**Kick-off memo: wasp-release drone**

Sugar cane growers fight the borer with parasitoid wasps, sold in paper cups that are now walked into the field. Biocontrol contractors have asked us for a six-rotor drone that carries these cups and drops them one at a time. We build to order, about 60 a year, at a middle price. Contractors often ask for small changes.

**Payload and flight**
- 1 kg of cups: each 25 mm across, 87 mm long and 5 g.
- 0.3 h a flight with full load, on 22.2 V, drawing about 1,000 W on average. Field chargers are sized for that.
- Full thrust at least twice the loaded weight, for gusts.
- One cup every 5 s or faster. Each drop is confirmed, and cups leave undamaged.

**Handling**
- Ready to fly, with propellers on, it rides on a trailer bed 1.6 m square under a cover 750 mm high.
- One person lifts it loaded: 11 kg at most.
- Loading, emptying and clearing a jam need no tools.
- One control on top makes rotors and dispenser safe before anyone reaches in.
- The dispenser comes off. Customers' other payloads hang on two 10 mm tubes, 155 mm apart, and these must fit.

**Field conditions**
- Dust, dew, 40 °C air, and hours parked in full sun.
- Landings at 1 m/s on level, cleared ground.

**How we make things**
We have an assembly shop with an electronics bench, saws, drills and a small machining cell. Local trade suppliers do moulding, casting, composites, sheet metal, turning, printing, welding, plastics forming, finishing and circuit boards. Motors, radios and flight electronics are bought.

Please come back with a layout, the numbers behind it, and a plain list of what is met, missed or still to be tested.

The designer's answer:

**What the loads are**

The mass budget is 8.5 kg with battery and cups. Adding up the pieces comes nearer to 9.7 kg, an estimate until one is weighed, so I size on 9.7 kg, or 95 N. Each rotor then hovers at 16 N, and I allow 30 N at full thrust.

Landing is the harsher case. I design for 600 N on each of two legs. Treated as cantilevers, arm, leg and skid give about 11 mm at that force, so the pair takes up 2 × ½ × 600 × 0.011 = 6.6 J. The aircraft brings ½ × 9.7 × 1² = 4.9 J.

**Rotors that fit the trailer**

Neighbouring rotors stand as far apart as each stands from the centre, so propeller size sets the span. At the same tip gap of 24 mm, 22-inch propellers need about 1,725 mm and don't fit. 20-inch ones need 1,572 mm, which leaves 14 mm a side. 18-inch ones on a 480 mm radius span 1,416 mm, so the arms needn't fold, and there is no hinge to work loose.

At 16 N the ideal power is about 100 W a rotor. With 0.7 for the propeller and 0.85 for motor and controller, six need about 1,000 W. Over 0.3 h that is 300 Wh of the 355 Wh in a 22.2 V, 16 Ah pack. The motors are 320 KV outrunners that drive their propellers directly, each with a 40 A controller for a peak of 27 A.

**Where 210 cups go**

The cups lie crosswise, loose, in a magazine 88 mm wide inside and 313 mm deep. A single-file chute would meter more surely, but 105 cups of 25 mm make 2.6 m of track on each side.

One magazine for everything would need twice the section. At the same depth that adds about 227 mm to a height of 647 mm, well over the cover. Two magazines, centred 133.5 mm either side of the middle, leave 175 mm between them for battery and drive. Dropping alternately, they keep the aircraft balanced.

**Getting one cup out of a loose heap**

Two ramps lead to a wheel with four pockets under each magazine, so a quarter turn drops one cup. Loose cups bridge. I therefore end the ramps at different heights and swing a leaf of 0.3 mm spring steel through the heap once a turn. The leaf bends aside where cups can't move. A free roller at the end of the front ramp rolls a cup that enters late back out of the pocket.

A skewed cup touches both sides with its diagonal about 13.6° off square. It slides on while friction stays below tan 13.6° = 0.24. Hence an acetal lining on the inner side and a PTFE coating on the outer. The grip of card on both, dry and damp, is still to be measured.

Acetal grows about 0.44 % more than aluminium does when the sun heats both by 50 K. The lining is clamped only at the wheel, and its other holes have up to 3 mm of play.

**Turning the wheels**

A 12 V planetary motor turns at 90 rpm unloaded and is rated at 0.25 N m. A pinion of 20 teeth on a gear of 116 makes up to 1.45 N m at the wheel; I count on 1.3 after losses. The weight of one heap at the rim asks only 5.2 N × 0.036 m = 0.19 N m. With wedged cups and the sweeper I estimate 0.9 at worst, still to be tested.

Unloaded, a quarter turn takes about 1 s. Four magnets and a Hall switch mark the pockets. A light barrier across the outlet sees the cup fall; if none comes, the wheel steps again.

Each 6 mm shaft runs in a sealed ball bearing outside the magazine and a plain bush beside its gear.

**Arms sized by the landing**

The magazines hang right under the hub's edges, so legs from the hub would have to go round them. I clamp one leg under each side arm instead, outboard of the magazine. The arm pays for it: its moment at the outer root block is 600 × (307 − 141) = 100 N m. A 15 mm square tube with 1.5 mm wall has a section modulus of 332 mm³, so it sees 300 MPa. A 12 mm tube of the same wall would see over 500.

The side arms, legs and skids are therefore 7075-T6, which yields at about 500 MPa. The other four arms carry only 30 N × 339 mm, or 31 MPa, and are 6061. Square tube gives the motor mount and root blocks flat seats.

The roots lie between two 2 mm aluminium plates, 17 mm apart. Each arm is held at two places 65 mm apart. The speed controllers lie in the air between the plates.

**Payload tubes and battery**

Two 10 mm tubes hang from the frame at 155 mm. The dispenser has four lugs on them, and a stay to each side arm stops it swaying. To remove it, unplug one harness, undo the stays and four locking screws, and draw the tubes out forwards. The battery lies on a tray between the magazines and slides out to the front after two straps and a plug.

**Making sixty a year**

Sixty sets don't pay for moulds, and a contractor's small change to a cut or printed part needs only a new file.
- Plates and magazine sides are laser-cut. Walls, ramps and doors are polycarbonate, which chars under a laser, so they are routed. The ramps and doors are also bent hot.
- Arms, legs and rails are sawn tube; arms and legs are then drilled.
- Wheels, shrouds, cams and the drive housing are printed in nylon powder, which allows hollow shapes and bosses on several sides.
- Small clamping pieces that need accurate seats are milled.
- The dome is drawn over a raised tool, which is cheap and leaves a light shell. Its sheet thins from 2 mm to about 1.3 mm at the sides, so its load goes into four posts.

**Wires and the safe state**

Phase wires run inside the arms, with grommets at both ends and sleeves round the leg brackets' bolts. The pack feeds a 180 A plug, which is also the isolator; the six motors peak at 6 × 27 = 162 A. Each speed controller draws through its own 40 A blade fuse on the distribution board, since a short in an unfused one could burn its lead. The fuse stands well over the 27 A peak, so it cuts off only a rotor that a short has already stopped. It breaks up to 1,000 A; what a full pack gives into a short is still to be measured. The dispenser's branch is fused at 2 A.

A latching button on the dome breaks that branch and holds the motor outputs off. It is pressed only while the rotors stand; in flight the radio stops them.

**Order of assembly**

The arms are built up with their motors, laid on the lower plate and closed in by the upper one with its electronics. Legs and tray follow. The dispenser is a separate unit: inner sides, sweepers and drive first, then shafts and wheels, then the outer sides, and the drive's hood last. Leads under the dome have a spare turn, so it can be lifted before they are unplugged. Propellers go on last.

**Check against the brief**

- Payload: met, 210 cups of 5 g, or 1.05 kg.
- 0.3 h at 1,000 W: not shown. The sum has no margin and rests on assumed efficiencies; air at 40 °C adds about 4 %, and heavier motors and landing gear add more. It must be redone with the chosen motors' data, then tested in flight.
- Thrust twice the weight: 2.2 at 8.5 kg, but 1.9 at 9.7 kg. Missed unless mass comes off. Motors and propellers must be found that give at least 2 × 95 / 6 = 32 N each, plus a third of any weight that they and the stronger landing gear add, within the plug's 180 A.
- A cup every 5 s: a second step after an empty pocket still fits. To be tested with real cups.
- Drop confirmed: provided by the light barrier, to be tested in sunlight.
- Cups undamaged: to be tested. A stiff cup caught at the wheel may see up to 56 N at the drive's peak of 2 N m. What a cup bears must be measured, and the motors' current limit set to suit.
- Width and height: met, 1,416 mm of 1,600 and 647 mm of 750.
- Mass under 11 kg: met as drawn on the 9.7 kg estimate, to be weighed. That leaves 1.3 kg for the stronger motors, propellers and landing gear, whose weight has to be worked out.
- No tools: met. Doors have turn buttons, and each hatch has three thumb screws.
- One safe control: missed, even with the rotors standing. It holds them off by signal; only the battery plug cuts their supply. That plug must replace the button, but on top of the dome's front, over the power module: in the middle its leads would pass 80 mm from the compass. Its seat and leads there, past which the dome must still lift, have to be worked out. The compass must still be tested at full current.
- Payload tubes: met, 10 mm at 155 mm.
- Landing at 1 m/s: to be tested. Arm, leg and skid stay near 300 to 320 MPa, but the nylon tees and the brackets' threads need a drop test.
- Heat, dust and dew: the lining has room to grow. The gears hang bare below their deck, so dust and dew are to be tested, as is the controllers' cooling at 40 °C. How hot the pack, the electronics under the dome and the loaded cups get in hours of full sun must also be measured.
- Middle price: not costed.

Three hazards remain. The skids are 260 mm long under a centre of mass about 333 mm up, so the aircraft tips fore and aft at atan(130/333) = 21°. A landing on one skid end loads skid and leg beyond the case above: a leg's whole 600 N there means about 640 MPa in the skid and over 650 in the leg, and both bend. Longer skids must cure the tipping; their length has to be worked out from drift and gusts at touchdown. They raise both stresses and twist the side arms harder, so skids, legs and brackets must be made stronger to suit that length, and the arms and the 600 N checked again, since stiffer legs give less. And no fuse lies in the leads that all six rotors share, since a blown one would drop the aircraft, so a short there could still start a fire. This stays open: the pack's maker must say whether its protection cuts such a short, and the leads need a second layer of insulation, which isn't in the model yet.

**Live rotors, short skids, fire risk, too little thrust**

The model below still has the old rotors, button, landing gear and main leads. All four hold up its release: three could hurt someone, and the thrust is short in gusts.

design.py (build123d, millimetres) builds the pieces and their assembly, and ends with product, the parts list, where each made piece names the folder of its shop programs. Its other words: bodies: what moves as one, the first standing still; joins: how the copies of a body hold; joints: a tree, each at 0 in the pose drawn; stops: copies that meet at the end of a range; loops: pins that close a linkage; couples: gears, screws, belts and cables; followers: pushed along until they touch; cables: drawn only; order: each copy with the way it comes from, and how far; show: about six seconds of the product at work; bends: pressed aside as the other moves; carries: the load of its use; yearly: how many are made in a year; spec: the ratings, loads, sizes and flows of such a product; drives: what moves each axis; tools: tool points with their payload; balances: it walks, flies, swims or balances. Part 1 of 4:

FILE: design.py
"""Six-rotor farm drone with two magazines that drop paper cups of parasitoid wasps."""

import math

from build123d import *


# ---- Holes and fits
M25, M3, M4, M4_CORE = 2.5, 3, 4, 3.3
M25_HOLE, M3_HOLE, M4_HOLE, BOARD_HOLE = 2.9, 3.4, 4.5, 3.2
CLINCH_HOLE, INSERT_HOLE, DRIVER_HOLE = 4.2, 4, 6  # M3 clinch nut, M3 heat-set insert, way for a driver
PILOT_HOLE = 2.4  # for 2.9 tapping screws in nylon
LEAD_IN = 0.4
GROMMET_HOLE, GROMMET_BORE, GROMMET_RIM = 8, 6, 11

# ---- Arms and centre frame
MOTOR_R = 480
ARM_ANGLES = range(0, 360, 60)
SIDE_ANGLES, OBLIQUE_ANGLES = (0, 180), (60, 120, 240, 300)
BAY_ANGLES = range(30, 360, 60)  # the bays between the arms
ARM_Z = 435
ARM, ARM_WALL = 15, 1.5
ARM_IN, ARM_OUT = 62, 513
WIRE_IN_R, WIRE_OUT_R = 97, 440  # where the phase wires enter and leave the tube
PLUG_L, PLUG_HEAD, PLUG_POCKET, PLUG_PLAY = 56, 2, (14, 8), 0.3
PLATE = 2
LOWER_APOTHEM, UPPER_APOTHEM = 113, 101
LOBE_R, LOBE_W = 143, 36
INNER_BLOCK_R, OUTER_BLOCK_R = 70, 135
BLOCK_L, BLOCK_W, BLOCK_H = 12, 32, 17
NIP = 0.2  # the saddle's legs stop short of the plate, so that the bolts squeeze the tube
BOLT_Y = 11.5  # the clamp bolts, either side of the tube
PILOT_D, PILOT_H = 6.8, 1.5
PILOT_SEAT = 7
CAP_H, CAP_WEB, CAP_GROOVE = 10, 5, 14
WINDOW_R, WINDOW = 58, (13, 20)  # cable windows
LEAD_HOLE, LEAD_BORE, LEAD_RIM, LEAD_FLANGE = 16, 12, 21, 2  # grommets in the upper plate, which an XT30 plug passes
LOWER_CENTRE, UPPER_CENTRE = 64, 56
LOWER_SLOT, UPPER_SLOT, AIR_WINDOW, TIE_SLOT = (34, 10), (30, 8), (18, 48), (6, 2.2)
HARNESS_AT, HARNESS_HOLE, HARNESS_SLOT = (54, 11), 10.2, (15, 8)  # M8 panel socket
LOWER_Z = ARM_Z - ARM / 2 - PLATE
UPPER_Z = LOWER_Z + PLATE + BLOCK_H
HUB_TOP = UPPER_Z + PLATE

# ---- Rotors
MOUNT_D, MOUNT_T, MOUNT_LIP = 48, 3, 1.5
MOUNT_BORE, VENT_D, VENT_R = 10, 8, 18
MOTOR_PCD = 25  # 41 mm outrunner's base: four M3 on a 25 mm circle
BELL_D, MOTOR_H, BASE_H = 48, 33, 6
STATOR_D, STATOR_H, STATOR_Z = 41, 14, 10  # inside of the motor
SLOTS, POLES = 18, 24
MOTOR_TUBE_D, MOTOR_TUBE_H, MOTOR_SHAFT = 15, 27, 4
MOTOR_BEARING = (4, 11, 4)
ROTOR_FLOAT, ROTOR_CLIP_T, ROTOR_GROOVE_W = 0.1, 0.6, 0.65  # DIN 6799 size 3.2 under the lower bearing, which takes the thrust
PROP_PITCH = 12  # propeller hub: two M3, 12 mm apart, round a 4 mm bore
HUB_D, HUB_H, PROP_CAP_D = 24, 6, 22
BLADE = [(8, 18, 4.6, 0), (25, 23, 4.4, 12), (50, 36, 3.6, 20), (80, 44, 3, 17), (120, 42, 2.6, 12), (170, 32, 2, 8), (210, 20, 1.4, 7), (228, 8, 1, 6)]  # radius, chord, thickness, pitch angle
PROP_ANGLES = (20, 110, 70, 160, 110, 70)
MOTOR_Z = ARM_Z + ARM / 2 + MOUNT_T
MOTOR_CLIP_Z = -ROTOR_FLOAT - ROTOR_CLIP_T

# ---- Electronics under the dome
ESC_R, ESC = 93.5, (25, 55, 9)
BULLET_D, BULLET_L, BULLET_IN, BULLET_YS = 4, 14, 6, (-22, -16, -10)  # sleeved 3 mm plugs of the phase wires, which pass the arm's grommets
TIE_W, TIE_T, THIN_TIE_W, THIN_TIE_T = 3.6, 1.2, 2.5, 1
BOARD_T = 1.6
POWER_BOARD_D, SLEEVE_H = 100, 7
FUSE_R, FUSE = 23.5, (20, 7, 19)  # blade fuses in their holders, between the main pads and the controllers' sockets
POST_XY = 29  # the dome's four posts also hold the distribution board
SOCKET_R, MAIN_PAD_X, MAIN_PAD_Y, MAIN_LEAD_HOLE, MAIN_LEAD = 38, 10, -17, 4.4, 6.3  # 8 AWG
BRANCH_AT, LINK_AT, CUT_OFF_AT = (37, 0), (-37, 0), (28, -3.75)  # sockets for the dispenser harness, its signals, and the arming button that breaks its supply
STANDOFF_AT, STANDOFF_H = (18, 59), 40
BUFFER = 8
DECK, DECK_T = (48, 130), 1.5
DECK_NOTCH, DECK_WINDOW, DECK_WINDOW_PITCH = (26, 34), (26, 32), 42
PILOT_UNIT, PILOT_PAD_T = (44, 85, 13), 2
MODULE_Y, MODULE, MODULE_PITCH, MODULE_FLANGE = -86, (30, 28, 12), 38, 2
BATTERY_PLUG = (22, 36, 10)  # its grip stands clear of the dome
RECEIVER_Y, RECEIVER = 84, (36, 24, 10)
POWER_BOARD_Z = HUB_TOP + SLEEVE_H
DECK_Z = HUB_TOP + STANDOFF_H + BUFFER
PILOT_Z = DECK_Z + DECK_T + PILOT_PAD_T

# ---- Dome and antennas
SPACER_D, SPACER_L, THREAD_DEPTH = 6, 89, 12
DOME_SHEET, DOME_CROWN, DOME_WALL = 2, 1.5, 1.3  # the sheet, and what the draw leaves of it on top and at the sides
DOME_H = POWER_BOARD_Z + BOARD_T + SPACER_L + DOME_CROWN - ARM_Z
DOME = [(0, 131, 16), (14, 123, 16), (32, 114, 15), (53, 104, 14), (73, 91, 11), (90, 76, 7), (102, 63, 3), (DOME_H, 50, 0)]  # height over the rim, radius, depth of the flutes
FLUTE_HALF = 20  # degrees either side of an arm
ARM_NOTCH, LEAD_NOTCH = (40, 14), (28, 24)
DOME_CENTRE_HOLE = 22
CAP_PLATE, CAP_T, PLINTH_H, PLINTH_D = (112, 70), 3, 15, 98
OUTRIGGER_W, OUTRIGGER_T, PLINTH_WALL, PLINTH_BOSS = 22, 7, 2.4, 9
PLUG_WAY, PLINTH_LEAD_Z, DRIP_LOOP, SLACK_R = (6, 11), 5, 12, 32  # ways for the 5 x 9 signal plugs, and the turn of slack under the crown
GPS_X, GPS_D, GPS_H, MAST_D, MAST_H = -80, 76, 12, 20, 8
RADIO_X, RADIO = 83, (26, 12, 83)
BUTTON_D, UNIT_PITCH = 12, 13  # arming button; screws under the disc and the radio
DOME_TOP = ARM_Z + DOME_H
CAP_TOP = DOME_TOP + PLINTH_H + CAP_T

# ---- Legs
LEG_D, LEG_WALL, SPLAY = 13, 1, 8.5
SKID_X, SKID_D, SKID_WALL, SKID_L = 307, 10, 1.5, 260
FOOT_D, FOOT_L = 20, 30
FOOT_WALL = (FOOT_D - SKID_D + 0.3) / 2  # stretched onto the skid
SKID_Z = FOOT_D / 2
LEG_FROM, LEG_TO = 8, 396  # along the leg, from the skid's axis
LEG_BOLTS = (26, 374)
SOCKET_FROM, SOCKET_W, SOCKET_BORE = 360, 20, 13.1
BRACKET_T, BRACKET_IN, BRACKET_OUT, BRACKET_DROP = 18, 227, 275, 35
BRACKET_BOLTS, BRACKET_THREAD, BRACKET_CAP = (232, 243), 12, (22, 15, 4)
SLEEVE_D, SLEEVE_WALL, SLEEVE_L, SLEEVE_SEAT = 6, 0.8, ARM - ARM_WALL - 0.1, 6.1  # keep the bracket's bolts off the phase wires
BRACKET_WINDOW = [(249, 8), (249, -17), (268, -30), (268, 8)]  # x, and height over the arm's underside
TEE_D, TEE_H, TEE_SLEEVE_D, TEE_SLEEVE_L, SKID_BOLT_Y = 22, 40, 17, 70, 27
WHIP_L, WHIP_BASE = 155, 6
COAX, SKID_TIE_Y, LEG_TIES, ARM_TIE_X = 1.2, 70, (80, 210, 330), 210  # their leads are tied on outside, behind leg and arm

# ---- Battery
BATTERY = (65, 193, 77)
BATTERY_POST_AT, BATTERY_POST_L = (53, 38), 128
TRAY_L, TRAY_W, TRAY_T, PAD_T, PAD_L = 206, 72, 2.5, 2, 190
STRAP_Y, STRAP_W, STRAP_T = 62, 20, 1.5
TRAY_WINDOW_W, TRAY_WINDOWS, TRAY_EAR_W = 44, (56, 30), 14
RANGER_Y, RANGER_PITCH, RANGER, RANGER_FLANGE = 90, 36, (29, 15, 16), 2.5  # rangefinder
TRAY_Z = LOWER_Z - BATTERY_POST_L - TRAY_T
BATTERY_Z = TRAY_Z + TRAY_T + PAD_T

# ---- Payload rails: the usual 10 mm tubes, 155 mm apart
RAIL_D, RAIL_WALL, RAIL_L, RAIL_Z = 10, 1, 280, 407
RAIL_X = OUTER_BLOCK_R * math.cos(math.radians(60)) + BOLT_Y * math.sin(math.radians(60))
HANGER_Y = OUTER_BLOCK_R * math.sin(math.radians(60)) - BOLT_Y * math.cos(math.radians(60))
EYE_W, EYE_T, EYE_BORE, HANGER_BORE, HANGER_BELOW = 17, 12, 10.2, 10.4, 13
TONGUE_W, TONGUE_H, TONGUE_PLAY = 3, 1.5, 0.2  # clocks a hanger in the lower plate
LUG_Y, LUG_SCREWS, LUG_TAIL = 123.5, (20, 31), 8  # screws below the rail
STAY_T, STAY_WALL, STAY_PLAY, STAY_SCREW_Y, STAY_SCREW_Z = 8, 4, 0.4, 14, 402  # from side arm to outer frame

# ---- Magazines; y and z are measured from the wheels' axis
FRONT, REAR = -1, 1
MAGAZINE_X, WHEEL_Z = 133.5, 103
FRAME_T, PANE_T, OUTER_T, WALL_T, DOOR_T, BEND_R = 1, 1, 0.8, 1.5, 1.5, 1.5
ROOM_Y, KNEE_Z, ROOF_Z, WALL_FOOT = 156.5, 64, 291, 53
RAMP_ANGLE = {FRONT: 12, REAR: 26}  # the ramps end at two heights, so that their rows of cups can't prop each other
FRAME_Y, FRAME_TOP, INNER_FOOT, OUTER_FOOT = 169, 305, -27, -40
RIB_Y, RIB_Z, RIB_W, POST_W = 62, 168, 8, 14  # the inner frames' windows
SIDE_TAPER = {FRONT: [(76, 29), (52, -8)], REAR: [(76, 12), (52, -8)]}  # from the knee in to the wheel's housing
OUTLET_Y = 30
TAB_L, TAB_PROUD, TAB_TAPER = 14, 2, 3
PANE_GROWTH = 0.0045  # of the acetal lining on its aluminium frame, in the sun
SLOT_PLAY = {"inner": 0.2, "outer": 0.8}  # across a tab: the inner side holds the walls square, the outer goes over them
HINGE_Z, CURL_R, CURL_ANGLE = 240, 3.2, 270
DOOR_TAB, DOOR_TAB_FROM = 10, 25  # finger tabs either side of the turn button
TOP_SPACER, KNEE_SPACER_Z = (148, 298), 58
LATCH, LATCH_PIVOT_Z, LATCH_SCREWS, LATCH_PLAY = (42, 24, 21), 306, (13, -139), 0.4
TURN_BUTTON, BUTTON_ABOVE = (22, 31.5, 3), 9.5
SHOULDER_D, SHOULDER_L, RING_CORD, RING_SQUEEZED = 4, 6, 2, 1.6  # the button's pivot and friction ring
DETENT_X, DETENT_L, DETENT_BALL, DETENT_STROKE, DIMPLE_D = 7, 9, 2.5, 0.8, 2.6  # M4 ball plunger that holds the button locked or open
HATCH = [(-52, 46), (58, 24), (58, 138), (-52, 138)]  # a hand's way to the wheel through the outer side, to clear or empty the magazine
HATCH_T, HATCH_LAP, HATCH_EAR, HATCH_PLAY = 2, 5, 14, 0.2
TIE_ROD_D, CROSSBAR, CROSSBAR_Z, CROSSBAR_THREAD = 5, 6, 56, 9
# A skewed cup touches both sides with its diagonal 13.6 degrees off square (tan 0.24); card on acetal and PTFE grips less than that, so it slides on
CUP_D, CUP_L, CUPS, CUP_ROWS, CUPS_A_ROW, RAMP_CUPS_FROM = 25, 87, 103, 10, 12, 51
ROOM_W = SPACER_L - PANE_T
DOOR_H, DOOR_W = ROOF_Z + WALL_T - HINGE_Z, ROOM_W - 0.8
TAB_REACH = math.hypot(DOOR_TAB - CURL_R, DOOR_H + BEND_R)
DOOR_OPEN = round(180 - math.degrees(math.asin((DOOR_TAB - CURL_R) / TAB_REACH) - math.asin(CURL_R / TAB_REACH)), 1)  # its tabs lie on the front wall
INNER_X, OUTER_X = MAGAZINE_X - ROOM_W / 2 - PANE_T - FRAME_T, MAGAZINE_X + ROOM_W / 2 + OUTER_T
HINGE_Y, LATCH_FACE = -(ROOM_Y + DOOR_T + CURL_R), -(ROOM_Y + DOOR_T + LATCH_PLAY)

# ---- Metering; places along the ramp are measured down from the knee. Inside the magazines
WHEEL_D, WHEEL_L, POCKETS, POCKET_W, POCKET_R = 72, 85, 4, 27, 23.5
WHEEL_WALL, WHEEL_CORE, WHEEL_HUB_L, DRIVE_SLOT = 1.8, 24, ROOM_W - 1, (17, 2.2, 6)
SHROUD_R, SHROUD_T, SHROUD_SCREW_Y = 37.5, 2, 42
SHROUD_TOP, SHROUD_BOTTOM = {FRONT: 33, REAR: 4}, -44  # degrees
SHELF_SPAN, SHELF_DROP, SHELF_T, SHELF_BOSS = {FRONT: (96, 119), REAR: (104, 130)}, WALL_T + 0.2, 3.5, 10
LIP_W, LIP_T, LIP_Y, LIP_Z, BEAM_Z = 50, 7, 17, -47, -41
SHADE_D, SHADE_L = 3, 4  # the light barrier's heads look through short tubes, out of the daylight
RAMP_TO = {FRONT: 125, REAR: 131}
RAMP_FROM = {s: (BEND_R + WALL_T) * math.tan(math.radians(45 + angle / 2)) for s, angle in RAMP_ANGLE.items()}  # where the bend to the lip begins
# The front ramp ends on a free roller, which rolls a late cup out of the pocket; its axle of spring wire gives 3.5 mm at 15 N
ROLLER_D, ROLLER_L, ROLLER_WALL, ROLLER_HUB_L, ROLLER_BORE, ROLLER_GAP, ROLLER_ANGLE = 12, 81, 1.5, 16, 2.2, 1, 134
WIRE_D, WIRE_L, WIRE_HOLE, WIRE_EAR_D, WIRE_EAR_T = 1.5, ROOM_W - 0.6, 2, 5, 3
SWEEPER_Y, SWEEPER_Z, SWEEPER_ARM, SWEEPER_HUB, SWEEPER_JAW = 15, 150, 24, 10, 15
# The sweeper's blade is a leaf spring that gives 5 mm a newton at its tip; both ends are curled
BLADE_T, BLADE_W, BLADE_WINDOW, BLADE_FROM, BLADE_TO, BLADE_CURL, BLADE_PLAY = 0.3, 86, (28, 46), 7.2, 93.5, 1.2, 0.2
BLADE_PIN_AT, BLADE_PIN_L = (0.7, -11.5, 27), 6  # keeps the blade from sliding out
SWEEP_SLOT, SWEEP_SLOT_W = (-28, 20), 5.5  # degrees; the sweeper swings from -27 to 18
SWEEPER_PAD = (SWEEPER_Y - 9, RIB_Y, 132)  # left standing in the inner frame's window: y from, y to, z from
SHAFT_D, SHAFT_FIT, SHAFT_FROM, SHAFT_TO, END_FLOAT = 6, 0.01, 1.2, 186.5, 0.4
BEARING_D, BEARING_W, FLANGE_D, FLANGE_T = 13, 5, 15, 1  # F686 flanged ball bearing
BEARING_PLATE_T, BEARING_SEAT = 4, 12.99
CLIP_GROOVE, CLIP_T, CLIP_GROOVE_W = 5, 0.7, 0.75  # DIN 6799 size 5
PIN_D, HUB_OD, WHEEL_PIN_X = 2, 16, 94
CAM_X, CAM_T, CAM_D, THROW, CAM_PIN_X, CAM_HUB_X, CAM_COLLAR, MAGNET_R = 76, 6, 56, 9, 70, 65, 13, 15.5  # the eccentric
LINK_RING, LINK_SHANK, LINK_EYE, LINK_PLAY, LINK_GAP = (64, 5), (9, 6), 12, 0.5, 0.8
SEAT_X = OUTER_X + BEARING_PLATE_T
CLIP_X = SEAT_X + FLANGE_T + 0.1
SWEEPER_W = ROOM_W - 1
LINK_X = CAM_X + (CAM_T - LINK_RING[1]) / 2
LINK_SCREW_X = MAGAZINE_X - SWEEPER_W / 2

# ---- Dispenser drive
GEAR_MODULE, GEAR_TEETH, PINION_TEETH, BACKLASH = 1, 116, 20, 0.12
GEAR_X, GEAR_W, GEAR_L, GEAR_PIN_X, GEAR_BORE = 1, 4, 14, 10, 6.05
PINION_ANGLE, PINION_HUB_D, PINION_HUB_L, PINION_BORE = 14, 11, 5.5, 4.02
GEARBOX_D, GEARBOX_L, CAN_L, GEARBOX_PCD, GEARBOX_BOSS = 22, 21.7, 32, 17, 12  # 22 mm planetary gear motor
CAN_D, TERMINAL_R, TERMINAL_L = 21.9, 7.2, 6
MOTOR_WALL_T, PINION_STANDS, GEAR_ROOM = 2.5, (3, 4.5), 1.5  # the left and right pinions' hubs from their motors' faces; room beside the gears
BASE_FROM, BASE_TO, BASE_Y, BASE_T = -79, 45, 56, 2
EAR_XS, CHEEK_X, CHEEK_T, CHEEK_Y, BUSH_D = (-68, 36), 24, 4, 46, 7.2
BASE_RIB, GUSSET_L, EAR_W, GEAR_SLOT, SENSOR_SLOT = (3, 8), 55, 14, 66, (44, 5)
HOOD_TO, HOOD_H, HOOD_WALL = 20, 49, 1.5
HOOD_SCREWS = [(BASE_FROM + 4.5, -51), (BASE_FROM + 4.5, 51), (HOOD_TO - 4.5, -34), (HOOD_TO - 4.5, 34)]
DUCT, DUCT_WALL = (18, 7.5, 5.5), 1.5  # takes the right-hand sensors' leads past the gears
DRIVER_X, DRIVER_Z, DRIVER_BOARD, DRIVER_SCREWS = -38, 82, (70, 94), (60, 84)
HARNESS_IN, SENSOR_SLOT_Y = (-62, 22), 50.5
GLAND_X, GLAND_Z, GLAND_HOLE = -58, 37, 12.2  # M12 cable gland in the hood's rear wall
MOTOR_SOCKETS = [(-66, -16), (-66, 2)]
HALL_SOCKETS, EMITTER_SOCKETS, DETECTOR_SOCKETS = [(-56, -40), (-20, -40)], [(-44, -40), (-32, -40)], [(-44, 40), (-32, 40)]
BASE_TOP = CROSSBAR_Z - CROSSBAR / 2
BASE_RIB_PITCH = 2 * SENSOR_SLOT_Y - DUCT[1] - BASE_RIB[0]  # the long ribs carry the cheeks' ends and wall the ducts, clear of the gears
HOOD_X = (BASE_FROM + HOOD_TO) / 2
CENTRES = GEAR_MODULE * (GEAR_TEETH + PINION_TEETH) / 2
RATIO = GEAR_TEETH / PINION_TEETH

UP = (Align.CENTER, Align.CENTER, Align.MIN)
DOWN = (Align.CENTER, Align.CENTER, Align.MAX)
SIDES = (-1, 1)


def polar(radius, degrees):
    return radius * math.cos(math.radians(degrees)), radius * math.sin(math.radians(degrees))


def corners(x, y):
    return [(i * x, j * y) for i in SIDES for j in SIDES]


def on_ramp(side, down, above=0.0):
    """(y, z) of a point so far down the front or rear ramp and so far above its surface."""
    c, s = polar(1, RAMP_ANGLE[side])
    return side * (ROOM_Y - down * c - above * s), KNEE_Z - down * s + above * c


def on_leg(along, across=0.0):
    """(x, z) of a point so far up the right leg and so far outboard of its axis."""
    c, s = polar(1, SPLAY)
    return SKID_X - along * s + across * c, SKID_Z + along * c + across * s


def rims(part, radius):
    return part.edges().filter_by(GeomType.CIRCLE).filter_by(lambda e: abs(e.radius - radius) < 1e-3)


def strip(line, thickness):
    """The section of a bent sheet, from its middle line."""
    with BuildSketch() as section:
        trace(line.edges(), thickness)
    return section.sketch


SHROUD_SCREWS = [(s * SHROUD_SCREW_Y, 0) for s in SIDES]
SHELF_SPACERS = {s: on_ramp(s, SHELF_SPAN[s][0] + 2, -SHELF_DROP - SHELF_BOSS / 2) for s in SIDES}
ROLLER_AT = polar(WHEEL_D / 2 + ROLLER_GAP + ROLLER_D / 2, ROLLER_ANGLE)
SWEEPER_AT, LINK_SCREW_AT = (SWEEPER_Y, SWEEPER_Z), (SWEEPER_Y + SWEEPER_ARM, SWEEPER_Z)
RIM_SPACERS = [(s * y, z) for y, z in (TOP_SPACER, (-HINGE_Y, HINGE_Z), (-HINGE_Y, KNEE_SPACER_Z)) for s in SIDES]
HATCH_SPACERS = [SWEEPER_AT, *SHELF_SPACERS.values()]
SPACERS = RIM_SPACERS + HATCH_SPACERS
TIE_RODS = [(y, RIB_Z) for y in (-RIB_Y, 0, RIB_Y)]
CROSSBARS = [(s * RIB_Y, CROSSBAR_Z) for s in SIDES]
LUG_HOLES = [(s * LUG_Y, RAIL_Z - WHEEL_Z - below) for s in SIDES for below in LUG_SCREWS]
STAY_HOLES = [(s * STAY_SCREW_Y, STAY_SCREW_Z - WHEEL_Z) for s in SIDES]
LINK_L = math.hypot(LINK_SCREW_AT[0] - THROW, SWEEPER_Z)
LINK_ANGLE = math.degrees(math.atan2(SWEEPER_Z, LINK_SCREW_AT[0] - THROW))
# Each wall: where it starts (y, z), its direction, its length, and its tabs along it; its thickness lies to the left of that direction
WALLS = {
    "front": ((-ROOM_Y, WALL_FOOT), 90, HINGE_Z - 5.5 - WALL_FOOT, (30, 96, 162)),
    "rear": ((ROOM_Y + WALL_T, WALL_FOOT), 90, ROOF_Z - WALL_FOOT, (30, 96, 162, 218)),
    "roof": ((-ROOM_Y, ROOF_Z), 0, 2 * ROOM_Y + WALL_T, (60, 126, 188, 254)),
    "front ramp": (on_ramp(FRONT, RAMP_FROM[FRONT], -WALL_T), -RAMP_ANGLE[FRONT], RAMP_TO[FRONT] - RAMP_FROM[FRONT], (22, 70)),
    "rear ramp": (on_ramp(REAR, RAMP_FROM[REAR]), 180 + RAMP_ANGLE[REAR], RAMP_TO[REAR] - RAMP_FROM[REAR], (20, 78)),
}
DRIVE_FACES = [-GEAR_X - GEAR_W - PINION_HUB_L - PINION_STANDS[0], GEAR_X - PINION_HUB_L - PINION_STANDS[1]]  # x of the left and right gear motors' faces
DRIVE_ANGLES = [90 + PINION_ANGLE, 90 - PINION_ANGLE]


# ================================================================ Airframe

def arm_tube(through=()):
    with BuildPart() as arm:
        with BuildSketch(Plane.YZ.offset(ARM_IN)):
            Rectangle(ARM, ARM)
            Rectangle(ARM - 2 * ARM_WALL, ARM - 2 * ARM_WALL, mode=Mode.SUBTRACT)
        extrude(amount=ARM_OUT - ARM_IN)
        with Locations(*[(x, 0) for x in (INNER_BLOCK_R, *through)]):
            Hole(M4_HOLE / 2)
        with Locations((MOTOR_R, 0)), GridLocations(MOTOR_PCD, 0, 2, 1):
            Hole(M3_HOLE / 2)
        with Locations((WIRE_OUT_R, 0), Location((WIRE_IN_R, 0, 0), (-90, 0, 0))):
            Cylinder(GROMMET_HOLE / 2, ARM, align=UP, mode=Mode.SUBTRACT)
        for x in through:
            with Locations((x, 0)):
                Cylinder(SLEEVE_SEAT / 2, ARM, align=UP, mode=Mode.SUBTRACT)
    return arm.part


def make_arm():
    return arm_tube()


def make_side_arm():
    return arm_tube(BRACKET_BOLTS)


def make_bracket_sleeve():
    """Stands on the side arm's floor, round a bolt of the leg bracket."""
    return tube(SLEEVE_D, SLEEVE_WALL, 0, SLEEVE_L)


def make_arm_plug():
    """Closes the tube and keeps the motor screws from crushing it. The origin is on the motor's axis."""
    end, inside = ARM_OUT - MOTOR_R, ARM - 2 * ARM_WALL - PLUG_PLAY
    with BuildPart() as plug:
        with BuildSketch(Plane.YZ.offset(end)):
            RectangleRounded(inside, inside, 1)
        extrude(amount=-PLUG_L)
        chamfer(plug.faces().sort_by(Axis.X)[0].edges(), 0.8)
        with BuildSketch(Plane.YZ.offset(end)):
            RectangleRounded(ARM, ARM, 1)
        extrude(amount=PLUG_HEAD)
        with GridLocations(MOTOR_PCD, 0, 2, 1):
            Hole(M3_HOLE / 2)
        with BuildSketch():
            with Locations((0, 0), (MOTOR_PCD - 1, 0)):
                RectangleRounded(*PLUG_POCKET, 2)
        extrude(amount=ARM, both=True, mode=Mode.SUBTRACT)
    return plug.part


def star_outline(apothem):
    with BuildSketch() as star:
        RegularPolygon(apothem, 6, major_radius=False)
        with PolarLocations(LOBE_R / 2, 6):
            Rectangle(LOBE_R, LOBE_W)
        fillet(star.vertices(), 5)
        with PolarLocations(INNER_BLOCK_R, 6):
            Circle(M4_HOLE / 2, mode=Mode.SUBTRACT)
    return star.sketch


def make_lower_plate():
    with BuildPart() as plate:
        with BuildSketch():
            add(star_outline(LOWER_APOTHEM))
            Circle(LOWER_CENTRE / 2, mode=Mode.SUBTRACT)
            for radius in (INNER_BLOCK_R, OUTER_BLOCK_R):
                with PolarLocations(radius, 6), GridLocations(0, 2 * BOLT_Y, 1, 2):
                    Circle(PILOT_SEAT / 2, mode=Mode.SUBTRACT)
            with PolarLocations((INNER_BLOCK_R + OUTER_BLOCK_R) / 2, 6):
                SlotOverall(*LOWER_SLOT, mode=Mode.SUBTRACT)
            with PolarLocations(ESC_R, 6, 30), GridLocations(ESC[0] + TIE_T, 0, 2, 1):
                SlotOverall(*TIE_SLOT, rotation=90, mode=Mode.SUBTRACT)
            with PolarLocations(WINDOW_R, 2, 90):
                RectangleRounded(*WINDOW, 4, mode=Mode.SUBTRACT)
            with Locations(*corners(*BATTERY_POST_AT)):
                Circle(M3_HOLE / 2, mode=Mode.SUBTRACT)
            with Locations(*corners(POST_XY, POST_XY)):
                Circle(DRIVER_HOLE / 2, mode=Mode.SUBTRACT)  # under the distribution board's screws
            with Locations(HARNESS_AT):
                Circle(HARNESS_HOLE / 2, mode=Mode.SUBTRACT)
            with Locations(*corners(RAIL_X - (EYE_W - TONGUE_W) / 2, HANGER_Y)):
                Rectangle(TONGUE_W + TONGUE_PLAY, EYE_T + 2 * TONGUE_PLAY, mode=Mode.SUBTRACT)
        extrude(amount=PLATE)
    return plate.part


def make_upper_plate():
    with BuildPart() as plate:
        with BuildSketch():
            add(star_outline(UPPER_APOTHEM))
            Circle(UPPER_CENTRE / 2, mode=Mode.SUBTRACT)
            with PolarLocations(OUTER_BLOCK_R, 6), GridLocations(0, 2 * BOLT_Y, 1, 2):
                Circle(M4_HOLE / 2, mode=Mode.SUBTRACT)
            with PolarLocations(WINDOW_R, 6, 30):
                Circle(LEAD_HOLE / 2, mode=Mode.SUBTRACT)
            with PolarLocations((INNER_BLOCK_R + OUTER_BLOCK_R) / 2 - 4, 6):
                SlotOverall(*UPPER_SLOT, mode=Mode.SUBTRACT)
            for angle in (30, 150):  # air for the controllers
                with PolarLocations(ESC_R - 10, 2, angle):
                    RectangleRounded(*AIR_WINDOW, 6, mode=Mode.SUBTRACT)
            with Locations(*corners(POST_XY, POST_XY), *corners(*STANDOFF_AT)):
                Circle(M3_HOLE / 2, mode=Mode.SUBTRACT)
            with Locations((0, MODULE_Y)), GridLocations(MODULE_PITCH, 0, 2, 1):
                Circle(CLINCH_HOLE / 2, mode=Mode.SUBTRACT)
            with Locations(HARNESS_AT):
                SlotOverall(*HARNESS_SLOT, mode=Mode.SUBTRACT)
        extrude(amount=PLATE)
    return plate.part


def make_root_block():
    """A saddle over the tube; its two pilots sit in the lower plate."""
    with BuildPart() as block:
        with BuildSketch(Plane.XY.offset(NIP)):
            RectangleRounded(BLOCK_L, BLOCK_W, 3)
        extrude(amount=BLOCK_H - NIP)
        Box(2 * BLOCK_L, ARM + 0.1, ARM, align=UP, mode=Mode.SUBTRACT)
        with Locations((0, 0, NIP)), GridLocations(0, 2 * BOLT_Y, 1, 2):
            Cylinder(PILOT_D / 2, PILOT_H + NIP, align=DOWN)
        chamfer(block.edges().group_by(Axis.Z)[0], 0.3)
        with GridLocations(0, BOLT_Y, 1, 3):
            Hole(M4_HOLE / 2)
    return block.part


def make_root_cap():
    with BuildPart() as cap:
        with BuildSketch():
            RectangleRounded(BLOCK_L, BLOCK_W, 3)
        extrude(amount=CAP_H)
        with Locations((0, 0, CAP_WEB)):
            Box(2 * BLOCK_L, CAP_GROOVE, CAP_H, align=UP, mode=Mode.SUBTRACT)
        with GridLocations(0, 2 * BOLT_Y, 1, 2):
            Hole(M4_HOLE / 2)
    return cap.part


def make_motor_mount():
    """A disc whose groove straddles the tube; z = 0 is the top of the tube."""
    with BuildPart() as mount:
        with Locations((0, 0, -MOUNT_LIP)):
            Cylinder(MOUNT_D / 2, MOUNT_LIP + MOUNT_T, align=UP)
        Box(2 * MOUNT_D, ARM + 0.1, MOUNT_T, align=DOWN, mode=Mode.SUBTRACT)
        Hole(MOUNT_BORE / 2)  # room for the shaft's circlip
        with PolarLocations(MOTOR_PCD / 2, 4):
            Hole(M3_HOLE / 2)
        with PolarLocations(VENT_R, 4, 45):
            Hole(VENT_D / 2)  # cooling air
    return mount.part


def make_propeller_cap():
    with BuildPart() as cap:
        Cylinder(PROP_CAP_D / 2, PLATE, align=UP)
        with GridLocations(PROP_PITCH, 0, 2, 1):
            Hole(M3_HOLE / 2)
    return cap.part


def make_avionics_deck():
    with BuildPart() as deck:
        with BuildSketch() as outline:
            Rectangle(*DECK)
            with GridLocations(0, DECK[1], 1, 2):
                Rectangle(*DECK_NOTCH, mode=Mode.SUBTRACT)
            fillet(outline.vertices(), 4)
            with GridLocations(0, DECK_WINDOW_PITCH, 1, 2):
                RectangleRounded(*DECK_WINDOW, 5, mode=Mode.SUBTRACT)
            with Locations(*corners(*STANDOFF_AT)):
                Circle(M3_HOLE / 2, mode=Mode.SUBTRACT)
        extrude(amount=DECK_T)
    return deck.part


def make_damping_pad():
    with BuildPart() as pad:
        with BuildSketch():
            RectangleRounded(PILOT_UNIT[0], PILOT_UNIT[1], 4)
        extrude(amount=PILOT_PAD_T)
    return pad.part


def make_distribution_board():
    with BuildPart() as board:
        Cylinder(POWER_BOARD_D / 2, BOARD_T, align=UP)
        with Locations(*corners(POST_XY, POST_XY)):
            Hole(BOARD_HOLE / 2)
        with Locations((0, MAIN_PAD_Y)), GridLocations(2 * MAIN_PAD_X, 0, 2, 1):
            Hole(MAIN_LEAD_HOLE / 2)
    return board.part


def tapped_rod(diameter, length):
    with BuildPart() as rod:
        Cylinder(diameter / 2, length, align=UP)
        chamfer(rod.edges().filter_by(GeomType.CIRCLE), 0.3)
        Cylinder(M3 / 2, THREAD_DEPTH, align=UP, mode=Mode.SUBTRACT)
        with Locations((0, 0, length)):
            Cylinder(M3 / 2, THREAD_DEPTH, align=DOWN, mode=Mode.SUBTRACT)
    return rod.part


def make_spacer():
    return tapped_rod(SPACER_D, SPACER_L)


def make_battery_post():
    return tapped_rod(SPACER_D, BATTERY_POST_L)


def make_tie_rod():
    return tapped_rod(TIE_ROD_D, 2 * INNER_X)


# ================================================================ Dome and antennas

def fluting(degrees):
    """1 over an arm, 0 between the flutes."""
    return math.cos(math.pi / 2 * min(abs((degrees + 30) % 60 - 30) / FLUTE_HALF, 1)) ** 2


def dome_body(inset=0.0, below=0.0):
    """The bell with a flute over each arm, so far inside its outer skin; it runs on so far below the rim."""
    sections = []
    for k, (z, radius, flute) in enumerate(DOME):
        before, after = DOME[max(k - 1, 0)], DOME[min(k + 1, len(DOME) - 1)]
        lean = math.atan2(before[1] - after[1], after[0] - before[0])
        if k == 0:
            z, radius = -below, radius + below * math.tan(lean) - inset / math.cos(lean)
        elif k == len(DOME) - 1:
            z, radius = z - inset * DOME_CROWN / DOME_WALL, radius
        else:
            z, radius = z - inset * math.sin(lean), radius - inset * math.cos(lean)
        with BuildSketch(Plane.XY.offset(z)) as section:
            with BuildLine():
                points = [Vector(polar(radius - flute * fluting(a), a)) for a in range(90, 450, 5)]
                add(Edge.make_spline(points, periodic=True, parameters=list(range(len(points) + 1))))
            make_face()
        sections.append(section.sketch)
    with BuildPart() as body:
        loft(sections)
    return body.part


def make_dome():
    with BuildPart() as dome:
        add(dome_body())
        add(dome_body(DOME_WALL, 1), mode=Mode.SUBTRACT)
        with PolarLocations(DOME[0][1] - 10, 6):
            Box(50, ARM_NOTCH[0], 2 * ARM_NOTCH[1], mode=Mode.SUBTRACT)
        with Locations((0, 10 - DOME[0][1])):
            Box(LEAD_NOTCH[0], 50, 2 * LEAD_NOTCH[1], mode=Mode.SUBTRACT)
        with BuildSketch(Plane.XY.offset(DOME_H + 1)):
            Circle(DOME_CENTRE_HOLE / 2)
            with Locations(*corners(POST_XY, POST_XY)):
                Circle(M3_HOLE / 2)
        extrude(amount=-40, mode=Mode.SUBTRACT)
    return dome.part


def make_antenna_cap():
    """A plinth and plate, bonded to the dome with sealant, with an outrigger for the satellite disc and one for the radio."""
    top = PLINTH_H + CAP_T
    with BuildPart() as cap:
        with BuildSketch() as plinth:
            Circle(PLINTH_D / 2)
            Rectangle(PLINTH_D + 2, CAP_PLATE[1] - 2, mode=Mode.INTERSECT)
            offset(plinth.sketch, -PLINTH_WALL, mode=Mode.SUBTRACT)
            with Locations(*corners(POST_XY, POST_XY)):
                Circle(PLINTH_BOSS / 2)
        extrude(amount=PLINTH_H)
        with BuildSketch(Plane.XY.offset(PLINTH_H)):
            RectangleRounded(*CAP_PLATE, 14)
        extrude(amount=CAP_T)
        with BuildSketch(Plane.XY.offset(top)):
            with Locations(((GPS_X + RADIO_X + 4) / 2, 0)):
                RectangleRounded(RADIO_X - GPS_X + 26, OUTRIGGER_W, 5)
            Circle(BUTTON_D, mode=Mode.SUBTRACT)  # room for the button's nut
        extrude(amount=-OUTRIGGER_T)
        with Locations((GPS_X, 0, top)):
            Cylinder(MAST_D / 2, MAST_H, align=UP)
        with Locations(*corners(POST_XY, POST_XY)):
            Hole(M3_HOLE / 2)
        with Locations((GPS_X, 0), (RADIO_X, 0)):
            with GridLocations(UNIT_PITCH, 0, 2, 1):
                Hole(M3_HOLE / 2)
        with BuildSketch():
            with Locations((GPS_X, 0), (RADIO_X, 0)):
                RectangleRounded(*PLUG_WAY, 1.5)
        extrude(amount=top + MAST_H, mode=Mode.SUBTRACT)
        Hole(BUTTON_D / 2 + 0.1)
        with BuildSketch(Plane.YZ):  # the two leads rise into the plinth under the outriggers, and the sealant closes round them
            with Locations((0, PLINTH_LEAD_Z)):
                RectangleRounded(*PLUG_WAY, 1.5, rotation=90)
        extrude(amount=PLINTH_D / 2 + 1, both=True, mode=Mode.SUBTRACT)
    return cap.part


# ================================================================ Legs and battery tray

def under_arm(along, across=0):
    """A point of the right leg in the bracket's plane: x as on the aircraft, y up from the arm's underside."""
    x, z = on_leg(along, across)
    return x, z - ARM_Z + ARM / 2


def bracket_outline():
    with BuildSketch() as outline:
        Polygon((BRACKET_IN, 0), (BRACKET_IN, -BRACKET_DROP + 3), under_arm(SOCKET_FROM, -SOCKET_W / 2), under_arm(SOCKET_FROM, SOCKET_W / 2), under_arm(SOCKET_FROM + 14, SOCKET_W / 2), (BRACKET_OUT, -BRACKET_DROP), (BRACKET_OUT, 0), align=None)
        fillet(outline.vertices().filter_by_position(Axis.Y, -100, -1), 3.5)
        with BuildSketch(mode=Mode.SUBTRACT) as window:
            Polygon(*BRACKET_WINDOW, align=None)
            fillet(window.vertices(), 3.5)
    return outline.sketch


def make_leg_bracket():
    socket = Plane((*under_arm(SOCKET_FROM), 0), z_dir=(*polar(1, 90 + SPLAY), 0))
    with BuildPart() as bracket:
        extrude(bracket_outline(), BRACKET_T / 2, both=True)
        with Locations(socket):
            Cylinder(SOCKET_BORE / 2, LEG_TO - SOCKET_FROM, align=UP, mode=Mode.SUBTRACT)
            with Locations((0, 0, LEG_TO - SOCKET_FROM)):
                Cone(SOCKET_BORE / 2, 0, 0.3 * SOCKET_BORE, align=UP, mode=Mode.SUBTRACT)  # the drill's point
        with Locations(under_arm(LEG_BOLTS[1])):
            Hole(M3_HOLE / 2)
        with Locations(Plane.XZ.rotated((180, 0, 0))):
            with Locations(*[(x, 0) for x in BRACKET_BOLTS]):
                Hole(M4 / 2, BRACKET_THREAD)
    return bracket.part


def make_bracket_cap():
    """Leads the bolts' force into the arm's side walls."""
    with BuildPart() as cap:
        with BuildSketch():
            RectangleRounded(BRACKET_CAP[0], BRACKET_CAP[1], 2)
        extrude(amount=BRACKET_CAP[2])
        with GridLocations(BRACKET_BOLTS[1] - BRACKET_BOLTS[0], 0, 2, 1):
            Hole(M4_HOLE / 2)
    return cap.part


def tube(diameter, wall, start, end):
    with BuildPart() as part:
        with BuildSketch(Plane.XY.offset(start)):
            Circle(diameter / 2)
            Circle(diameter / 2 - wall, mode=Mode.SUBTRACT)
        extrude(amount=end - start)
    return part.part


def make_leg():
    with BuildPart() as leg:
        add(tube(LEG_D, LEG_WALL, LEG_FROM, LEG_TO))
        with Locations(*[Location((0, 0, z), (90, 0, 0)) for z in LEG_BOLTS]):
            Hole(M3_HOLE / 2)
    return leg.part


def make_skid():
    """Along z; its y points up. The bolts cross it level, where it is hardly stressed."""
    with BuildPart() as skid:
        add(tube(SKID_D, SKID_WALL, -SKID_L / 2, SKID_L / 2))
        with Locations(*[Location((0, 0, s * SKID_BOLT_Y), (0, 90, 0)) for s in SIDES]):
            Hole(M3_HOLE / 2)
    return skid.part


def make_foot():
    return tube(FOOT_D, FOOT_WALL, 0, FOOT_L)


def make_tee():
    """z runs up the leg, y along the skid."""
    with BuildPart() as tee:
        Cylinder(TEE_SLEEVE_D / 2, TEE_SLEEVE_L, rotation=(90, 0, 0))
        with BuildSketch(Plane.XY.offset(-TEE_SLEEVE_D / 2 + 2)):
            RectangleRounded(TEE_D, TEE_D - 2, 6)
        extrude(amount=TEE_H + TEE_SLEEVE_D / 2 - 2)
        with GridLocations(0, 2 * SKID_BOLT_Y, 1, 2):
            Cylinder(4, TEE_SLEEVE_D + 1, rotation=(0, 90, 0))
            Cylinder(M3_HOLE / 2, TEE_D, rotation=(0, 90, 0), mode=Mode.SUBTRACT)
        Cylinder(SKID_D / 2 + 0.1, TEE_SLEEVE_L, rotation=(90, 0, 0), mode=Mode.SUBTRACT)
        with Locations((0, 0, LEG_FROM)):
            Cylinder(LEG_D / 2 + 0.1, TEE_H, align=UP, mode=Mode.SUBTRACT)
        chamfer(rims(tee, LEG_D / 2 + 0.1).sort_by(Axis.Z)[-1], 0.6)
        chamfer(rims(tee, SKID_D / 2 + 0.1).filter_by(lambda e: abs(e.arc_center.Y) > TEE_SLEEVE_L / 2 - 0.1), 0.6)
        with Locations(Location((0, 0, LEG_BOLTS[0]), (90, 0, 0))):
            Hole(M3_HOLE / 2)
    return tee.part


def make_battery_tray():
    with BuildPart() as tray:
        with BuildSketch() as outline:
            Rectangle(TRAY_W, TRAY_L)
            with GridLocations(0, 2 * BATTERY_POST_AT[1], 1, 2):
                Rectangle(2 * BATTERY_POST_AT[0] + 12, TRAY_EAR_W)
            fillet(outline.vertices(), 4)
            with Locations(*corners(TRAY_W / 2, STRAP_Y)):
                RectangleRounded(TRAY_W - BATTERY[0], STRAP_W + 3, 1, mode=Mode.SUBTRACT)
            RectangleRounded(TRAY_WINDOW_W, TRAY_WINDOWS[0], 8, mode=Mode.SUBTRACT)
            with GridLocations(0, 2 * STRAP_Y, 1, 2):
                RectangleRounded(TRAY_WINDOW_W, TRAY_WINDOWS[1], 8, mode=Mode.SUBTRACT)
            with Locations(*corners(*BATTERY_POST_AT)):
                Circle(M3_HOLE / 2, mode=Mode.SUBTRACT)
            with Locations((0, RANGER_Y)), GridLocations(RANGER_PITCH, 0, 2, 1):
                Circle(M25 / 2, mode=Mode.SUBTRACT)
        extrude(amount=TRAY_T)
    return tray.part


def make_battery_pad():
    with BuildPart() as pad:
        with BuildSketch():
            RectangleRounded(BATTERY[0] - 3, PAD_L, 4)
            RectangleRounded(TRAY_WINDOW_W, 2 * STRAP_Y + TRAY_WINDOWS[1], 8, mode=Mode.SUBTRACT)
        extrude(amount=PAD_T)
    return pad.part


# ================================================================ Payload rails

def make_rail():
    return tube(RAIL_D, RAIL_WALL, -RAIL_L / 2, RAIL_L / 2)


def hanger_body():
    with BuildPart() as body:
        with BuildSketch() as outline:
            with Locations((0, -HANGER_BELOW)):
                Rectangle(EYE_W, HANGER_BELOW + LOWER_Z - RAIL_Z + TONGUE_H, align=(Align.CENTER, Align.MIN))
            fillet(outline.vertices().group_by(Axis.Y)[0], 4)
        extrude(amount=EYE_T / 2, both=True)
    return body.part


def make_rail_hanger():
    """z runs along the rail, y up. The clamp bolt enters from above, the rail's locking screw from below; the tongue stands in the lower plate."""
    with BuildPart() as hanger:
        add(hanger_body())
        with Locations((TONGUE_W, LOWER_Z - RAIL_Z)):
            Box(EYE_W, TONGUE_H, EYE_T, align=(Align.CENTER, Align.MIN, Align.CENTER), mode=Mode.SUBTRACT)
        Hole(HANGER_BORE / 2)
        chamfer(rims(hanger, HANGER_BORE / 2), LEAD_IN)
        with Locations(Plane.XZ):
            Hole(M4 / 2)
    return hanger.part


def make_magazine_lug():
    """z runs along the rail, y up; its flat back lies on the inner frame."""
    back, bottom = INNER_X - RAIL_X, -LUG_SCREWS[1] - 6
    with BuildPart() as lug:
        with BuildSketch() as outline:
            Polygon((back, EYE_W / 2), (-EYE_W / 2, EYE_W / 2), (-EYE_W / 2, -6), (back - LUG_TAIL, -15), (back - LUG_TAIL, bottom), (back, bottom), align=None)
            fillet(outline.vertices().filter_by_position(Axis.X, -EYE_W, back - 1), 5)
        extrude(amount=EYE_T / 2, both=True)
        Hole(EYE_BORE / 2)
        chamfer(rims(lug, EYE_BORE / 2), LEAD_IN)
        with Locations(*[Location((0, -below, 0), (0, 90, 0)) for below in LUG_SCREWS]):
            Hole(M3 / 2)
    return lug.part


def make_magazine_stay():
    """A collar on the side arm that holds the outer frame, so that the magazines can't sway about the rails. z runs along the arm, y up."""
    half, below, wide = ARM / 2 + STAY_WALL, STAY_SCREW_Z - ARM_Z, STAY_SCREW_Y + 6
    with BuildPart() as stay:
        with BuildSketch() as outline:
            Polygon((half, half), (-half, half), (-half, -half), (-wide, below + 6), (-wide, below - 6), (wide, below - 6), (wide, below + 6), (half, -half), align=None)
            fillet(outline.vertices(), 3)
            Rectangle(ARM + STAY_PLAY, ARM + STAY_PLAY, mode=Mode.SUBTRACT)
        extrude(amount=STAY_T)
        chamfer([edge for face in stay.faces().filter_by(Axis.Z) for edge in face.inner_wires()[0].edges()], LEAD_IN)
        with Locations((0, below)), GridLocations(2 * STAY_SCREW_Y, 0, 2, 1):
            Hole(M3_HOLE / 2)
    return stay.part


# ================================================================ Magazines
# Side pieces are drawn as seen from the right: their x is the aircraft's y, their y is up.

def side_outline(foot, spacer_hole, slot_play):
    half = lambda s: [(s * y, z) for y, z in ((FRAME_Y, FRAME_TOP), (FRAME_Y, KNEE_Z - 12), *SIDE_TAPER[s], (OUTLET_Y, foot))]
    with BuildSketch() as side:
        Polygon(*half(FRONT), *half(REAR)[::-1], align=None)
        fillet(side.vertices(), 8)
        Circle(SHAFT_D / 2 + 1.5, mode=Mode.SUBTRACT)
        with Locations(*SPACERS):
            Circle(spacer_hole / 2, mode=Mode.SUBTRACT)
        with Locations(*SHROUD_SCREWS):
            Circle(M3_HOLE / 2, mode=Mode.SUBTRACT)
        for start, angle, _, tabs in WALLS.values():
            with Locations(Location(start, angle)), Locations(*[(along, WALL_T / 2) for along in tabs]):
                Rectangle(TAB_L + 0.4, WALL_T + slot_play, mode=Mode.SUBTRACT)
    return side.sketch


def sweep_slot():
    """The way of the link's screw through the inner frame and pane."""
    with BuildSketch() as slot:
        with BuildLine(mode=Mode.PRIVATE):
            arc = CenterArc(SWEEPER_AT, SWEEPER_ARM, SWEEP_SLOT[0], SWEEP_SLOT[1] - SWEEP_SLOT[0])
        SlotArc(arc, SWEEP_SLOT_W)
    return slot.sketch


def make_inner_frame():
    low, high, edge, middle = RIB_Z - RIB_W / 2, RIB_Z + RIB_W / 2, ROOM_Y - 6, RIB_Y - POST_W / 2
    windows = [(-middle, middle, KNEE_Z - 18, low), (-middle, middle, high, ROOF_Z - 6)]
    windows += [(s * (middle + POST_W), s * edge, *span) for s in SIDES for span in ((KNEE_Z + 4, low), (high, LUG_HOLES[1][1] - 8))]
    pad_from, pad_to, pad_foot = SWEEPER_PAD
    with BuildPart() as frame:
        with BuildSketch():
            add(side_outline(INNER_FOOT, M3_HOLE, SLOT_PLAY["inner"]))
            with BuildSketch(mode=Mode.SUBTRACT):
                for y0, y1, z0, z1 in windows:
                    with Locations(((y0 + y1) / 2, (z0 + z1) / 2)):
                        RectangleRounded(abs(y1 - y0), z1 - z0, 10)
                with Locations(((pad_from + pad_to) / 2, (pad_foot + high) / 2)):
                    RectangleRounded(pad_to - pad_from, high - pad_foot, 6, mode=Mode.SUBTRACT)
            add(sweep_slot(), mode=Mode.SUBTRACT)
            with Locations(*TIE_RODS, *CROSSBARS, *LUG_HOLES):
                Circle(M3_HOLE / 2, mode=Mode.SUBTRACT)
        extrude(amount=FRAME_T)
    return frame.part


def hatch_opening(wider=0.0):
    with BuildSketch() as opening:
        Polygon(*HATCH, align=None)
        fillet(opening.vertices(), 10)
        if wider:
            offset(amount=wider)
    return opening.sketch


def make_outer_frame():
    """One stiff sheet, coated with PTFE, on which the cups' ends slide."""
    with BuildPart() as frame:
        with BuildSketch():
            add(side_outline(OUTER_FOOT, M3_HOLE, SLOT_PLAY["outer"]))
            add(hatch_opening(), mode=Mode.SUBTRACT)
            with Locations(*STAY_HOLES):
                Circle(M3_HOLE / 2, mode=Mode.SUBTRACT)
        extrude(amount=OUTER_T)
    return frame.part


def hatch_outline():
    middle = hatch_opening().face().center()
    with BuildSketch() as outline:
        add(hatch_opening(HATCH_LAP))
        for spacer in HATCH_SPACERS:
            with BuildLine(mode=Mode.PRIVATE):
                spoke = Line(spacer, middle)
            SlotArc(spoke, HATCH_EAR)
        with Locations(*HATCH_SPACERS):
            Circle(M3_HOLE / 2, mode=Mode.SUBTRACT)
    return outline.sketch


def make_right_hatch():
    """Its rim lies on the outer frame, and its middle fills the opening flush."""
    with BuildPart() as hatch:
        extrude(hatch_outline(), HATCH_T - OUTER_T)
        extrude(hatch_opening(-HATCH_PLAY), -OUTER_T)
    return hatch.part


def make_left_hatch():
    with BuildPart() as hatch:
        mirror(make_right_hatch(), Plane.XY)
    return hatch.part


def pane_play(at):
    """The pane is clamped at the wheel alone, and has room to grow away from there."""
    return math.ceil(2 * PANE_GROWTH * Vector(at).length)


def make_inner_pane():
    """A slippery lining. Spacers and screw heads pass through it and bear on the frame; the heads lie under its face."""
    slots = [Location(start, angle) * Pos(along, WALL_T / 2) for start, angle, _, tabs in WALLS.values() for along in tabs]
    with BuildPart() as pane:
        with BuildSketch():
            add(side_outline(INNER_FOOT, SPACER_D, SLOT_PLAY["inner"]))
            add(sweep_slot(), mode=Mode.SUBTRACT)
            for hole in SPACERS + TIE_RODS + CROSSBARS + LUG_HOLES:
                with Locations(hole):
                    Circle((SPACER_D + pane_play(hole)) / 2, mode=Mode.SUBTRACT)
            for slot in slots:
                with Locations(slot):
                    Rectangle(TAB_L + pane_play(slot.position), WALL_T + pane_play(slot.position), mode=Mode.SUBTRACT)
        extrude(amount=PANE_T)
    return pane.part

def tabbed_wall(name, holes=()):
    """A strip along x, as wide as the magazine inside, whose tapered tabs reach through both sides."""
    _, _, length, tabs = WALLS[name]
    with BuildPart() as wall:
        with BuildSketch() as outline:
            Rectangle(length, ROOM_W - 0.2, align=(Align.MIN, Align.CENTER))
            with Locations(*[(along, 0) for along in tabs]):
                Rectangle(TAB_L, 2 * (MAGAZINE_X - INNER_X + TAB_PROUD))
            tips = outline.vertices().group_by(Axis.Y)
            chamfer(tips[0] + tips[-1], TAB_TAPER)
            for hole in holes:
                with Locations(hole):
                    Circle(M3_HOLE / 2, mode=Mode.SUBTRACT)
        extrude(amount=WALL_T)
    return wall.part


def make_front_wall():
    return tabbed_wall("front")


def make_rear_wall():
    return tabbed_wall("rear")


def make_roof():
    return tabbed_wall("roof", [(ROOM_Y + LATCH_SCREWS[1], s * LATCH_SCREWS[0]) for s in SIDES])


def ramp_lip(side):
    """The straight length of a ramp's lip."""
    return on_ramp(side, RAMP_FROM[side], -WALL_T - BEND_R)[1] - WALL_FOOT


def ramp(side, name):
    """Its upper end is bent down into a lip that is cemented to the wall, so that the two stand square by themselves."""
    with BuildLine() as lip:
        bend = CenterArc((0, WALL_T / 2 + side * (BEND_R + WALL_T / 2)), BEND_R + WALL_T / 2, -side * 90, -side * (90 + RAMP_ANGLE[side]))
        Line(bend @ 1, bend @ 1 + (bend % 1) * ramp_lip(side))
    with BuildPart() as part:
        add(tabbed_wall(name))
        with BuildSketch(Plane.XZ):
            add(strip(lip.line, WALL_T))
        extrude(amount=ROOM_W / 2 - 0.1, both=True)
    return part.part


def make_front_ramp():
    return ramp(FRONT, "front ramp")


def make_rear_ramp():
    return ramp(REAR, "rear ramp")


def make_door():
    """The loading flap, curled round the spacer that is its hinge pin, with two finger tabs bent outward."""
    with BuildLine() as tab:
        bend = CenterArc((CURL_R - BEND_R, DOOR_H), BEND_R + DOOR_T / 2, 0, 90)
        PolarLine(bend @ 1, DOOR_TAB - BEND_R, 180)
    with BuildPart() as door:
        with BuildSketch():
            Circle(CURL_R + DOOR_T)
            Circle(CURL_R, mode=Mode.SUBTRACT)
            Rectangle(10, 10, align=(Align.MIN, Align.MIN), mode=Mode.SUBTRACT)
            with Locations((CURL_R, 0)):
                Rectangle(DOOR_T, DOOR_H, align=(Align.MIN, Align.MIN))
        extrude(amount=DOOR_W / 2, both=True)
        with BuildSketch(Plane.XY.offset(DOOR_TAB_FROM), Plane.XY.offset(-DOOR_W / 2)):
            add(strip(tab.line, DOOR_T))
        extrude(amount=DOOR_W / 2 - DOOR_TAB_FROM, dir=(0, 0, 1))
    return door.part


def make_latch_block():
    """Sits on the roof and round the top spacer; drawn with the aircraft's axes, its front at y = 0."""
    floor = ROOF_Z + WALL_T
    with BuildPart() as block:
        with BuildSketch(Plane.YZ) as profile:
            Polygon((0, 0), (LATCH[1], 0), (LATCH[1], 11), (14, LATCH[2]), (0, LATCH[2]), align=None)
            fillet(profile.vertices().group_by(Axis.Y)[-1], 2)
            with Locations((-TOP_SPACER[0] - LATCH_FACE, TOP_SPACER[1] - floor)):
                Circle(SPACER_D / 2 + 0.1, mode=Mode.SUBTRACT)
        extrude(amount=LATCH[0] / 2, both=True)
        chamfer(rims(block, SPACER_D / 2 + 0.1), LEAD_IN)
        Box(LATCH[0], 2 * (DOOR_T + LATCH_PLAY) + 0.4, 1.2, mode=Mode.SUBTRACT)  # over the door's edge
        with Locations((0, LATCH_SCREWS[1] - LATCH_FACE)), GridLocations(2 * LATCH_SCREWS[0], 0, 2, 1):
            Cylinder(PILOT_HOLE / 2, 9.5, align=UP, mode=Mode.SUBTRACT)
        with Locations(Location((0, 0, LATCH_PIVOT_Z - floor), (90, 0, 0))):
            Hole(INSERT_HOLE / 2, 5)
            Hole(M3_HOLE / 2, 10)
        with Locations(Location((DETENT_X, DETENT_L, LATCH_PIVOT_Z - floor), (90, 0, 0))):
            Hole(M4_CORE / 2)  # tapped after sintering
            Cylinder(M4_HOLE / 2, LATCH[1], align=DOWN, mode=Mode.SUBTRACT)
    return block.part


def make_turn_button():
    width, length, thick = TURN_BUTTON
    with BuildPart() as button:
        with BuildSketch():
            with Locations((0, BUTTON_ABOVE - length / 2)):
                RectangleRounded(width, length, 5)
        extrude(amount=thick)
        chamfer(button.edges().group_by(Axis.Z)[0], 0.6)
        with BuildSketch(Plane.XY.offset(thick)):
            with Locations((0, -13)):
                SlotOverall(14, 3, rotation=90)  # finger rib
        extrude(amount=4)
        Cylinder(4.5, SHOULDER_L - RING_SQUEEZED, align=UP)
        Hole(SHOULDER_D / 2 + 0.15)
        with GridLocations(2 * DETENT_X, 0, 2, 1):
            Cone(DIMPLE_D / 2, 0, DIMPLE_D / 2, align=UP, mode=Mode.SUBTRACT)
    return button.part


def make_crossbar():
    with BuildPart() as bar:
        Box(2 * INNER_X, CROSSBAR, CROSSBAR)
        with Locations(*[Location((s * INNER_X, 0, 0), (0, s * 90, 0)) for s in SIDES]):
            Hole(M3 / 2, CROSSBAR_THREAD)
        with Locations(*[(x, 0) for x in EAR_XS]):
            Hole(M3 / 2)
    return bar.part


# ================================================================ Metering

def pockets(width):
    with BuildSketch() as slots:
        with PolarLocations(POCKET_R + 10, POCKETS):
            SlotCenterToCenter(20, width)
    return slots.sketch


def make_metering_wheel():
    """Hollow between its pockets. It slides onto the shaft from outboard, and the slot in its inner end takes the shaft's pin."""
    with BuildSketch() as section:
        Circle(WHEEL_D / 2)
        add(pockets(POCKET_W), mode=Mode.SUBTRACT)
        fillet(section.vertices().filter_by(lambda v: math.hypot(v.X, v.Y) > WHEEL_D / 2 - 0.1), 1.5)
    with BuildSketch() as hollows:
        Circle(WHEEL_D / 2 - WHEEL_WALL)
        add(pockets(POCKET_W + 2 * WHEEL_WALL), mode=Mode.SUBTRACT)
        Circle(WHEEL_CORE / 2, mode=Mode.SUBTRACT)
    with BuildPart() as wheel:
        extrude(section.sketch, WHEEL_L / 2, both=True)
        extrude(hollows.sketch, WHEEL_L / 2, both=True, mode=Mode.SUBTRACT)
        Cylinder(HUB_OD / 2 - 1, WHEEL_HUB_L)
        Hole(SHAFT_D / 2 + 0.1)
        chamfer(rims(wheel, SHAFT_D / 2 + 0.1), 1)
        with Locations((0, 0, -WHEEL_HUB_L / 2)):
            Box(*DRIVE_SLOT, align=UP, mode=Mode.SUBTRACT)
    return wheel.part
